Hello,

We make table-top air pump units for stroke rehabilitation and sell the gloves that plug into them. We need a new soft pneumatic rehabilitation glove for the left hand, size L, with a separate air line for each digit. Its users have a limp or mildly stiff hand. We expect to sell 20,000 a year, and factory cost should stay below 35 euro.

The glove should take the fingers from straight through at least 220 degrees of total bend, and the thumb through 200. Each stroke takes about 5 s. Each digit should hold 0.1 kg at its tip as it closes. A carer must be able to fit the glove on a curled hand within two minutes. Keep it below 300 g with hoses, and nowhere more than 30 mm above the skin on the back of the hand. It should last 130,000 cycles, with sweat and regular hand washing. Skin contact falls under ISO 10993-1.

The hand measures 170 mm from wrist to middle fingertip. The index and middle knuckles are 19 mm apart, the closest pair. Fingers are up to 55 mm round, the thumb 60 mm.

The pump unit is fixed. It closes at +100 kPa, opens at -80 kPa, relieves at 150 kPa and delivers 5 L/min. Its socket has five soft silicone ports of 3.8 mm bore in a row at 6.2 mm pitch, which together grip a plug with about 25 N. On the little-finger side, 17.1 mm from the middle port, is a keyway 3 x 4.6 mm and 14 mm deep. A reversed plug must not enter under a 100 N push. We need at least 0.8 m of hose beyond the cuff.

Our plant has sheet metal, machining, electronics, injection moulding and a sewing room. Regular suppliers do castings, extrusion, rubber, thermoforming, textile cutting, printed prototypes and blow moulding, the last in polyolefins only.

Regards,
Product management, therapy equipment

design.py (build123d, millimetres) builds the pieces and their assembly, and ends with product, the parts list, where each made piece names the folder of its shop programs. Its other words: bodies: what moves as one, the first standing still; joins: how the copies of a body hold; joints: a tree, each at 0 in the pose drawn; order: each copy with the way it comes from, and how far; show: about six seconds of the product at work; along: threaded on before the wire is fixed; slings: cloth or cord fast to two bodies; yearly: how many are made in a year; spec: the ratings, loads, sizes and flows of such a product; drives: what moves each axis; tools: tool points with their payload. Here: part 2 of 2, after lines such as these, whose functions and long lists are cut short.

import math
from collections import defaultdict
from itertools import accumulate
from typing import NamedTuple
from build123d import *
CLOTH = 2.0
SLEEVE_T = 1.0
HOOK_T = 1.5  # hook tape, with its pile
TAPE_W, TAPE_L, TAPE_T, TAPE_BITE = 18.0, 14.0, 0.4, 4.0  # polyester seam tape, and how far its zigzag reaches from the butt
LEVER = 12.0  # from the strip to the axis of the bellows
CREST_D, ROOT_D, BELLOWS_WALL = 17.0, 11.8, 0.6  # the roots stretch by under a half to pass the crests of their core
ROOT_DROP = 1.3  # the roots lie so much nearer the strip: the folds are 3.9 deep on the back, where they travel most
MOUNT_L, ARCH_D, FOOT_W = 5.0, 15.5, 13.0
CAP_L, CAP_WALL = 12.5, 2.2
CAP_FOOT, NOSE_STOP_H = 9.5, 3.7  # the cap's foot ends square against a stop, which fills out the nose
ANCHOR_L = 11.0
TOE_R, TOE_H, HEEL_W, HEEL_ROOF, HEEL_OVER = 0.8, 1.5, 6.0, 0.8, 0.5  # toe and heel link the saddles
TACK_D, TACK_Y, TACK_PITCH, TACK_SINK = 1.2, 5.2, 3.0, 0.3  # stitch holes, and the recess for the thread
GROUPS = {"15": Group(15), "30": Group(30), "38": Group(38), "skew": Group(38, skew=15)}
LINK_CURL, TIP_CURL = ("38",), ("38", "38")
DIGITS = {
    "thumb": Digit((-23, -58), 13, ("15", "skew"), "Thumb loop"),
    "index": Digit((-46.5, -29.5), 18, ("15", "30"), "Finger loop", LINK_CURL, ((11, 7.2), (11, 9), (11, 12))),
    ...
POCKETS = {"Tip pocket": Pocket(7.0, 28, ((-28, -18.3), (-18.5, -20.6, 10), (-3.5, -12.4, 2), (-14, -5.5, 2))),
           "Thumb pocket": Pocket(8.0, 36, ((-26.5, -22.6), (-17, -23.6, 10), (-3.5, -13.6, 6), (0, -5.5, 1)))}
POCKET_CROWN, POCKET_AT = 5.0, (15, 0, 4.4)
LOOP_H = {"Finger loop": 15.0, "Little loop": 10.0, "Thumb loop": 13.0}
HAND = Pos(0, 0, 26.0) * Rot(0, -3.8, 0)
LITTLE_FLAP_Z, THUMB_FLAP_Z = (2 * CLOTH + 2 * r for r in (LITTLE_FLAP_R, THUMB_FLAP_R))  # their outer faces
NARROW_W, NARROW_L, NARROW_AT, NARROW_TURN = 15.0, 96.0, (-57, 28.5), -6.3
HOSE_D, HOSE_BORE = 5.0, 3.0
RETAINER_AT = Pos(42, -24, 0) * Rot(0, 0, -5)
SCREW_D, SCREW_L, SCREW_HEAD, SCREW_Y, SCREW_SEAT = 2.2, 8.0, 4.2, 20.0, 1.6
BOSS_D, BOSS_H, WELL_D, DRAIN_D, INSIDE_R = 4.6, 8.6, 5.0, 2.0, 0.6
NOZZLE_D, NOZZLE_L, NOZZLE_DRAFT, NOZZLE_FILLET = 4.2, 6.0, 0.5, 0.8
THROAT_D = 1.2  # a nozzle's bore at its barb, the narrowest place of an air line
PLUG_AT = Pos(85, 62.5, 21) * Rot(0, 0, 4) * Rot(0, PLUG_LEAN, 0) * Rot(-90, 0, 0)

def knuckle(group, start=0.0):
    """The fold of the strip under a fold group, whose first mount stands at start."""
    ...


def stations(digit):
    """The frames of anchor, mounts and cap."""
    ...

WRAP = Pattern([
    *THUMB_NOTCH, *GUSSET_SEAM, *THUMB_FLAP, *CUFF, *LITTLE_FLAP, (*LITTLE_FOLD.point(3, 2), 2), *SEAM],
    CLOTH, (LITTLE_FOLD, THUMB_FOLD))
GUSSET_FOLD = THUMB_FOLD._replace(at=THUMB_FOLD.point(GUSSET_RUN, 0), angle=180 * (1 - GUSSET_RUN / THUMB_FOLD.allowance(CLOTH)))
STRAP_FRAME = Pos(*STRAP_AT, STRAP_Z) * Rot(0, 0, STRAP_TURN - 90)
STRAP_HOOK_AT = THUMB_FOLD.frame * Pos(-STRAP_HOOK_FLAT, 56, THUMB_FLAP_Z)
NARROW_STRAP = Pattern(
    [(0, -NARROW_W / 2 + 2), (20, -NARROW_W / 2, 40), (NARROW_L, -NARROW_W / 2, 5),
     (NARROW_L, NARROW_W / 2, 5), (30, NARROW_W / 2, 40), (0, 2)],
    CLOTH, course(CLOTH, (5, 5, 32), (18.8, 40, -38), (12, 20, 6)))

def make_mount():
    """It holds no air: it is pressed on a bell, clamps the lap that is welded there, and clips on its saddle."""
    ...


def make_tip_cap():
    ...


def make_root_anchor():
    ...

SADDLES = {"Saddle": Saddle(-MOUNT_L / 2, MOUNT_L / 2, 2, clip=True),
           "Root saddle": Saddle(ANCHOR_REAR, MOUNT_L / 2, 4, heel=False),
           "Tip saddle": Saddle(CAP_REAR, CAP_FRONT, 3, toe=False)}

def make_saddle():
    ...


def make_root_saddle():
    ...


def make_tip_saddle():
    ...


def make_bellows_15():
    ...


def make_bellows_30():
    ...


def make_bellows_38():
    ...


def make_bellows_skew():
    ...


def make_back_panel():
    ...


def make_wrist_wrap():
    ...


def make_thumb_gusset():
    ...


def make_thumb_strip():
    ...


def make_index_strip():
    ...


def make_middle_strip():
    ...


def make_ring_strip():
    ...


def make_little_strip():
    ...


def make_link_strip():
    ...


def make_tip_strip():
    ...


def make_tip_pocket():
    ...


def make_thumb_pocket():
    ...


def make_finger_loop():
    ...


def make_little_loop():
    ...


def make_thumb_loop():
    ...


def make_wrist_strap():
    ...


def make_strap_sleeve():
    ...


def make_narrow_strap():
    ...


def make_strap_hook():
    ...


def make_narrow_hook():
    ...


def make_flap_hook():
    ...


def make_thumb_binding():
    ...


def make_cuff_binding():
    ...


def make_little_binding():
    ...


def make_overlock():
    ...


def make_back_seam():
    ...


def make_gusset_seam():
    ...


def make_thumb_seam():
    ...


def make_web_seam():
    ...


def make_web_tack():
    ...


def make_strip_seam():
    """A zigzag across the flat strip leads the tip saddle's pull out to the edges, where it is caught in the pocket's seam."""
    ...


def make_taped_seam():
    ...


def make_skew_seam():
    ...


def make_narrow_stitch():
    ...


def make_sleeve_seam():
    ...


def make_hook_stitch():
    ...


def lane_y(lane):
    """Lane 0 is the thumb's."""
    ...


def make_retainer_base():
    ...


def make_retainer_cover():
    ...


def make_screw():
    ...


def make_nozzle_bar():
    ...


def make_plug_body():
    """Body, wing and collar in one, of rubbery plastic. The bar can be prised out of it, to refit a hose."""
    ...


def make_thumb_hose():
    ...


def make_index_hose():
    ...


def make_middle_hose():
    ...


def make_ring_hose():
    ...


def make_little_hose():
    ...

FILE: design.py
# ================================================================ where the copies of the digits stand
PLACES, BODIES = defaultdict(list), defaultdict(list)


def put(piece, place, body="hand"):
    PLACES[piece].append(HAND * place)
    BODIES[body].append(copy := f"{piece}-{len(PLACES[piece])}")
    return copy


class Copies(NamedTuple):
    """The names of one digit's copies, from the anchor to the tip."""
    links: list  # bodies
    stands: list  # anchor, mounts, cap
    saddles: list
    bellows: list
    strips: list  # root, link if it has one, tip
    seams: list  # one between each two strips
    tack: str
    overlock: str
    pocket: str
    loop: str


def lay_out(name):
    digit, frames = DIGITS[name], stations(DIGITS[name])
    links = ["hand", *(f"{name} link {k + 1}" for k in range(len(digit.curl)))]
    first, last = len(digit.base), len(digit.base + digit.link)  # the mounts at which its strips meet

    def row(root, middle, tip):
        return [put(*spot) for spot in zip([root, *[middle] * (len(links) - 2), tip], frames, links)]

    bellows = [put(f"Bellows {group}", frame, link) for group, frame, link in zip(digit.curl, frames, links)]
    strips = [put(f"{name.title()} strip", frames[0], links[1])]
    strips += [put("Link strip", frames[first], links[first]) for _ in digit.link]
    strips += [put("Tip strip", frames[last], links[last + 1])]
    seams = [put("Skew seam" if digit.curl[k - 1] == "skew" else "Taped seam", frames[k], links[k]) for k in range(first, last + 1)]
    threads = [put("Strip seam", frames[-1] * Pos(TACK_PITCH, 0), links[-1]), put("Overlock", frames[last], links[last + 1])]
    size = "Thumb pocket" if name == "thumb" else "Tip pocket"
    hood = put(size, frames[-1] * Pos(*POCKET_AT) * Rot(0, POCKETS[size].slope, 0), links[-1])
    band = put(digit.loop, frames[first] * Pos(0, 0, LOOP_H[digit.loop]), links[first])
    return Copies(links, row("Root anchor", "Mount", "Tip cap"), row("Root saddle", "Saddle", "Tip saddle"), bellows, strips, seams, *threads, hood, band)


COPIES = {name: lay_out(name) for name in DIGITS}
WEB_TACK = put("Web tack", stations(DIGITS["ring"])[0], COPIES["ring"].links[1])
THUMB_SEAM = put("Thumb seam", HAND.inverse() * PLACES["Thumb loop"][0], COPIES["thumb"].links[len(DIGITS["thumb"].base)])
SLEEVE_AT = HAND * STRAP_FRAME * Pos(0, 0, -SLEEVE_T)
NARROW_FRAME = HAND * Pos(*NARROW_AT, CLOTH) * Rot(0, 0, NARROW_TURN)


def copies(piece, shape):
    return [place * shape for place in PLACES[piece]]


if __name__ == "__main__":
    screw = make_screw()
    assembly = Compound(children=[
        HAND * make_back_panel(),  # Back panel-1
        HAND * make_wrist_wrap(),  # Wrist wrap-1
        HAND * WRAP.moved(GUSSET_FOLD.at) * make_thumb_gusset(),  # Thumb gusset-1
        HAND * make_thumb_binding(),  # Thumb binding-1
        HAND * make_cuff_binding(),  # Cuff binding-1
        HAND * make_little_binding(),  # Little binding-1
        HAND * make_back_seam(),  # Back seam-1
        HAND * make_gusset_seam(),  # Gusset seam-1
        HAND * make_web_seam(),  # Web seam-1
        HAND * Pos(0, 0, LITTLE_FLAP_Z) * make_flap_hook(),  # Flap hook-1
        HAND * STRAP_FRAME * make_wrist_strap(),  # Wrist strap-1
        HAND * STRAP_FRAME * make_hook_stitch(),  # Hook stitch-1
        HAND * STRAP_HOOK_AT * make_strap_hook(),  # Strap hook-1
        SLEEVE_AT * make_strap_sleeve(),  # Strap sleeve-1
        SLEEVE_AT * make_sleeve_seam(),  # Sleeve seam-1
        NARROW_FRAME * make_narrow_strap(),  # Narrow strap-1
        NARROW_FRAME * NARROW_STRAP.moved((NARROW_L, 0)) * Pos(0, 0, -HOOK_T) * make_narrow_hook(),  # Narrow hook-1
        NARROW_FRAME * make_narrow_stitch(),  # Narrow stitch-1
        *copies("Thumb strip", make_thumb_strip()),  # Thumb strip
        *copies("Index strip", make_index_strip()),  # Index strip
        *copies("Middle strip", make_middle_strip()),  # Middle strip
        *copies("Ring strip", make_ring_strip()),  # Ring strip
        *copies("Little strip", make_little_strip()),  # Little strip
        *copies("Link strip", make_link_strip()),  # Link strip
        *copies("Tip strip", make_tip_strip()),  # Tip strip
        *copies("Tip pocket", make_tip_pocket()),  # Tip pocket
        *copies("Thumb pocket", make_thumb_pocket()),  # Thumb pocket
        *copies("Web tack", make_web_tack()),  # Web tack
        *copies("Thumb seam", make_thumb_seam()),  # Thumb seam
        *copies("Strip seam", make_strip_seam()),  # Strip seam
        *copies("Taped seam", make_taped_seam()),  # Taped seam
        *copies("Skew seam", make_skew_seam()),  # Skew seam
        *copies("Overlock", make_overlock()),  # Overlock
        *copies("Finger loop", make_finger_loop()),  # Finger loop
        *copies("Little loop", make_little_loop()),  # Little loop
        *copies("Thumb loop", make_thumb_loop()),  # Thumb loop
        *copies("Root saddle", make_root_saddle()),  # Root saddle
        *copies("Saddle", make_saddle()),  # Saddle
        *copies("Tip saddle", make_tip_saddle()),  # Tip saddle
        *copies("Root anchor", make_root_anchor()),  # Root anchor
        *copies("Mount", make_mount()),  # Mount
        *copies("Tip cap", make_tip_cap()),  # Tip cap
        *copies("Bellows 15", make_bellows_15()),  # Bellows 15
        *copies("Bellows 30", make_bellows_30()),  # Bellows 30
        *copies("Bellows 38", make_bellows_38()),  # Bellows 38
        *copies("Bellows skew", make_bellows_skew()),  # Bellows skew
        HAND * RETAINER_AT * make_retainer_base(),  # Retainer base-1
        HAND * RETAINER_AT * make_retainer_cover(),  # Retainer cover-1
        *[HAND * RETAINER_AT * Pos(0, y, -BOSS_H - SCREW_SEAT) * Rot(180, 0, 0) * screw for y in (-SCREW_Y, SCREW_Y)],  # Screw
        make_thumb_hose(),  # Thumb hose-1
        make_index_hose(),  # Index hose-1
        make_middle_hose(),  # Middle hose-1
        make_ring_hose(),  # Ring hose-1
        make_little_hose(),  # Little hose-1
        PLUG_AT * make_nozzle_bar(),  # Nozzle bar-1
        PLUG_AT * make_plug_body(),  # Plug body-1
    ])

# ================================================================ product
ORANGE, BLACK, NAVY, RUST = "#ff9416 fabric", "#141414 fabric", "#262638 fabric", "#e8700e fabric"
SOFT_TPU, PLUG_TPU, HARD_TPU = (f"polyether TPU, Shore {grade}" for grade in ("85 A, 25 MPa", "95 A, 60 MPa", "64 D, 250 MPa"))


def made(material, finish, *names, **more):
    return {name: {"folder": name.lower().replace(" ", "_"), "material": material, "finish": finish, **more} for name in names}


def by_the_metre(what, finish, **grams):
    runs = {name.replace("_", " "): g for name, g in grams.items()}
    return {name: {"bought": f"{what}, {name.lower()}", "material": "fabric", "finish": finish, "grams": g} for name, g in runs.items()}


PIECES = {
    **made("fabric", NAVY, "Back panel", "Thumb strip", "Index strip", "Middle strip", "Ring strip"),
    **made("fabric", BLACK, "Wrist wrap", "Flap hook", "Strap hook", "Narrow hook"),
    **made("fabric", ORANGE, "Thumb gusset", "Wrist strap", "Strap sleeve", "Narrow strap", *POCKETS, *LOOP_H),
    **made("fabric", ORANGE, "Little strip", "Link strip", "Tip strip"),
    **made("TPU", "#1c1c1e plastic", *SADDLES, "Root anchor", "Tip cap", grade=HARD_TPU),
    **made("TPU", "#161618 plastic", *(f"Bellows {group}" for group in GROUPS), grade=SOFT_TPU, flexible=True),
    **made("TPU", "#1c1c1e plastic", "Plug body", grade=PLUG_TPU),
    **made("LDPE", "#1c1c1e plastic", "Mount"),
    **made("ABS", "#161616 plastic", "Retainer base", "Retainer cover"),
    **made("acetal (POM)", "#161616 plastic", "Nozzle bar"),
    **by_the_metre("fold-over elastic binding 16 mm", "#262626 fabric", Thumb_binding=1.3, Cuff_binding=0.5, Little_binding=1.6),
    **by_the_metre(f"heat-bonded polyester seam tape {TAPE_W:g} mm, stitched", ORANGE, Taped_seam=0.08, Skew_seam=0.08),
    **by_the_metre("polyester sewing thread Tex 40", RUST, Overlock=0.05, Strip_seam=0.01, Back_seam=0.02, Gusset_seam=0.01,
                   Thumb_seam=0.01, Web_seam=0.01, Web_tack=0.01, Sleeve_seam=0.02, Hook_stitch=0.01, Narrow_stitch=0.01),
    **{f"{name.title()} hose": {"bought": f"polyurethane air hose 5 x 3, {name} line", "material": "TPU",
                                "finish": "#111113 plastic", "tube": HOSE_D, "grams": 17.5} for name in DIGITS},
    "Screw": {"bought": f"TAPPING {SCREW_D:g}x{SCREW_L:g}"},
}


def point(place):
    return [round(v, 3) for v in place.position]


def way(place, x=0, y=0, z=0):
    return [round(v, 4) for v in (place * Pos(x, y, z)).position - place.position]


def step(copy, place=HAND, x=0, y=0, z=0, travel=40):
    return {"put": [copy], "from": way(place, x, y, z), "travel": travel}


def laid_in(copy, how):
    return {"put": [copy], "in_place": how}


# A fold group gives pressure x area x lever: 150 mm2 x 10.6 mm over the toes, so 0.16 N m closing and 0.13 N m opening. Its folds take
# 1.4 N mm for each degree that they are straightened, which leaves 0.07 N m in the most curled. Their skin stretches by 11 % when
# straight, 14 % at 100 kPa and 23 % at the end of the range, and is compressed by 24 % at most: the rubbery grade springs back from that.
# The groups of a digit lie in series, so their moments don't add. A worn finger that takes the thrust adds 9 mm to the lever.
CLOSING_KPA, OPENING_KPA, PROOF_KPA, STROKE_S, FOLD_NM_PER_DEG, CLOSE_DEG = 100, 80, 150, 5, 0.0014, 25
EFFECTIVE_AREA = math.pi / 4 * ((CREST_D + ROOT_D) / 2 - BELLOWS_WALL) ** 2
NM_PER_KPA = EFFECTIVE_AREA * (LEVER - ROOT_DROP / 2 - TOE_R) / 1e6

JOINS, JOINTS, SLINGS, DRIVES, TOOLS, FLOWS, STRIPS, SEWING, FITTING = ([] for _ in range(9))
KNUCKLES = defaultdict(dict)
for lane, (name, digit) in enumerate(DIGITS.items()):
    c, frames, hose = COPIES[name], [HAND * f for f in stations(digit)], f"{name.title()} hose-1"
    tube, root, tip = [c.stands[0], *c.bellows, c.stands[-1]], c.strips[0], c.strips[-1]
    butts = list(accumulate([0, *(len(curl) for curl in (digit.base, digit.link, TIP_CURL) if curl)]))
    spans = list(zip(c.strips, butts, butts[1:]))

    JOINS += [[a, b, "weld"] for a, b in zip(tube, tube[1:])]
    JOINS += [[stand, seat, "snap"] for stand, seat in zip(c.stands, c.saddles)]
    JOINS += [[mount, bellows, "press"] for mount, bellows in zip(c.stands[1:], c.bellows[1:])]
    JOINS += [[strip, seat, "sew"] for strip, first, last in spans for seat in c.saddles[first:last + 1]]
    JOINS += [["Wrist wrap-1" if name == "thumb" else "Back panel-1", root, "sew"]]
    for seam, behind, ahead, butt in zip(c.seams, c.strips, c.strips[1:], butts[1:]):
        JOINS += [[seam, other, "sew"] for other in (behind, ahead, c.saddles[butt])]
    JOINS += [[c.tack, other, "sew"] for other in (tip, c.pocket, c.saddles[-1])]
    JOINS += [[c.overlock, other, "sew"] for other in (tip, c.pocket)] + [[c.pocket, tip, "sew"]]
    JOINS += [[c.loop, other, "sew"] for other in (*c.strips[:2], c.seams[0])]
    JOINS += [[hose, c.stands[0], "press"], [hose, "Nozzle bar-1", "press"], [hose, "Plug body-1", "press"]]
    SLINGS += [[piece, c.links[first], c.links[last]] for piece, first, last in (*spans, (c.overlock, *butts[-2:]))]

    # Each fold group is a hinge on the back of the strip, with its own moment. One valve sets the pressure of a whole digit, so
    # its knuckles move together until one is held. Nothing but the elastic strip ties the saddles: as a finger closes and its back
    # grows by 28, the strip gives some 2.5 at each knuckle and the finger slides the rest in loop and pocket. The hinges leave
    # that stretch out
    for k, group in enumerate(digit.curl):
        fold, joint = knuckle(group), f"{name} knuckle {k + 1}" if k else name
        pivot = frames[k] * fold.frame * Pos((fold.radius + CLOTH) * math.tan(math.radians(fold.angle / 2)), 0)
        KNUCKLES[name][joint] = fold.angle
        JOINTS.append({"name": joint, "type": "hinge", "on": c.links[k], "moves": c.links[k + 1], "at": point(pivot),
                       "axis": way(pivot, y=-1), "range": [-fold.angle, CLOSE_DEG], "flexes": c.bellows[k]})
        # Rated: opening the last degree; peak: closing.
        DRIVES.append({"joint": joint, "by": [c.bellows[k], c.stands[k + 1]], "speed": (fold.angle + CLOSE_DEG) / STROKE_S,
                       "rated": round(OPENING_KPA * NM_PER_KPA - FOLD_NM_PER_DEG * fold.angle, 3), "peak": round(CLOSING_KPA * NM_PER_KPA, 3)})
    TOOLS.append({"on": c.stands[-1], "at": point(frames[-1] * Pos(CAP_L / 2, 0, CLOTH)), "payload_kg": 0.1})
    FLOWS.append({"of": "air", "bar": PROOF_KPA / 100, "bore": THROAT_D - 0.1,
                  "in": point(PLUG_AT * Pos(1 - NOZZLE_L, lane_y(lane))), "out": point(frames[-1] * Pos(MOUNT_L, 0, -LEVER))})

    STRIPS += [step(strip, frames[first], x=1, travel=10) for strip, first, _ in spans]
    STRIPS += [step(seat, f, z=-1, travel=10) for seat, f in zip(c.saddles, frames)]
    STRIPS += [laid_in(thread, "threaded") for thread in (*c.seams, c.tack)]
    SEWING += [step(c.pocket, frames[-1], 1, 0, 1, 15), laid_in(c.overlock, "threaded")]
    SEWING += [step(c.loop, frames[butts[1]], z=1, travel=12)]

    slides = [[way(frames[0], x=ANCHOR_L)], *[[]] * (len(frames) - 2), [way(frames[-1], x=-CAP_FOOT)]]
    for k, (stand, f, slide) in enumerate(zip(c.stands, frames, slides)):
        FITTING.append({"put": [stand], "path": [*slide, way(f, z=-10)]})
        FITTING += [{"put": [bellows], "path": [way(f, x=MOUNT_L), way(f, z=-20)]} for bellows in c.bellows[k:k + 1]]

HOSES = [f"{name.title()} hose-1" for name in DIGITS]


def posed(straighten, close, *names):
    """Each knuckle of these digits loses a share of its rest bend, or bends on by so many degrees."""
    return {joint: round(close - straighten * bend, 1) for name in names for joint, bend in KNUCKLES[name].items()}


OPEN, SHUT = posed(0.8, 0, *DIGITS), posed(0, 4, *DIGITS)

product = {
    "name": "Soft pneumatic rehabilitation glove",
    "yearly": 20000,
    "pieces": PIECES,
    "bodies": dict(BODIES),
    "joins": [
        *([a, b, "sew"] for a, b in (
            ("Wrist wrap-1", "Back panel-1"), ("Thumb gusset-1", "Wrist wrap-1"),
            ("Thumb binding-1", "Wrist wrap-1"), ("Cuff binding-1", "Wrist wrap-1"), ("Little binding-1", "Wrist wrap-1"),
            ("Back seam-1", "Back panel-1"), ("Web seam-1", "Back panel-1"),
            ("Gusset seam-1", "Thumb gusset-1"), (THUMB_SEAM, "Thumb loop-1"),
            ("Flap hook-1", "Wrist wrap-1"), ("Wrist strap-1", "Wrist wrap-1"),
            ("Strap hook-1", "Wrist strap-1"), ("Hook stitch-1", "Wrist strap-1"),
            ("Sleeve seam-1", "Strap sleeve-1"), ("Strap sleeve-1", "Wrist strap-1"),
            ("Narrow strap-1", "Back panel-1"), ("Narrow hook-1", "Narrow strap-1"), ("Narrow stitch-1", "Narrow strap-1"),
            (WEB_TACK, "Ring strip-1"), ("Retainer base-1", "Wrist wrap-1"))),
        ["Nozzle bar-1", "Plug body-1", "snap"],
        *JOINS],
    "joints": JOINTS,
    "slings": SLINGS,
    "drives": DRIVES,
    "tools": TOOLS,
    # The glove has no electrics. Its supply is air, +150 to -80 kPa and 5 L/min, from a pump unit in a case of its own, which holds
    # pump, valves, pressure sensors, relief valve, pause key and the plug's ports. Each digit has one valve there, one nozzle and
    # one hose; pulling the plug vents all five.
    # All is sewn flat, before any bellows is in reach of the needle; the wrap is folded and the hose coiled last. Each actuator is built
    # in a jig, whose nests hold the mounts and clock the groups: each spigot is dipped in solvent and pushed into the next bell, and the
    # mount round that bell clamps the lap while it sets. It is leak-tested; anchor and cap are slid on their saddles, and then the
    # mounts are pressed down on theirs. Here each piece goes in as it finally lies, binding is "wound" where it is folded round the
    # edge, and hoses are "threaded"
    "order": [
        {"put": ["Wrist wrap-1"]}, step("Flap hook-1", x=1, travel=70), step("Back panel-1", x=-1), step("Thumb gusset-1", x=-1),
        *(laid_in(f"{seam} seam-1", "threaded") for seam in ("Back", "Web", "Gusset")),
        step("Retainer base-1", z=-1), *STRIPS, laid_in(WEB_TACK, "threaded"), *SEWING, laid_in(THUMB_SEAM, "threaded"),
        *(laid_in(f"{run} binding-1", "wound") for run in ("Thumb", "Cuff", "Little")),
        {"group": "narrow strap", "steps": [{"put": ["Narrow strap-1"]}, step("Narrow hook-1", z=-1), laid_in("Narrow stitch-1", "threaded")]},
        {"put": ["@narrow strap"], "path": [way(HAND, z=4), way(HAND, x=40, z=15)]},
        {"group": "wrist strap", "steps": [
            {"put": ["Wrist strap-1"]}, step("Strap hook-1", STRAP_HOOK_AT, -0.7, 0, -1, 12), laid_in("Hook stitch-1", "threaded"),
            {"put": ["Strap sleeve-1"], "along": "Wrist strap-1"}, laid_in("Sleeve seam-1", "threaded")]},
        step("@wrist strap", x=1, travel=70),
        *FITTING,
        *(laid_in(hose, "threaded") for hose in HOSES),
        step("Retainer cover-1", z=-1), {"put": ["Screw-1", "Screw-2"], "from": way(HAND, z=-1), "travel": 20},
        *(step(piece, PLUG_AT, x=-1, travel=12) for piece in ("Plug body-1", "Nozzle bar-1"))],
    "show": [
        {"move": OPEN, "seconds": 1.3}, {"move": SHUT, "seconds": 1.4}, {"move": OPEN, "seconds": 1.3},
        *({"move": posed(0, 0, name), "seconds": 0.5} for name in DIGITS)],
    "spec": {
        "grams": 244,
        "flows": FLOWS,
        "loads": [{"in": f"Bellows {group}-1", "bar": PROOF_KPA / 100} for group in GROUPS]},
}
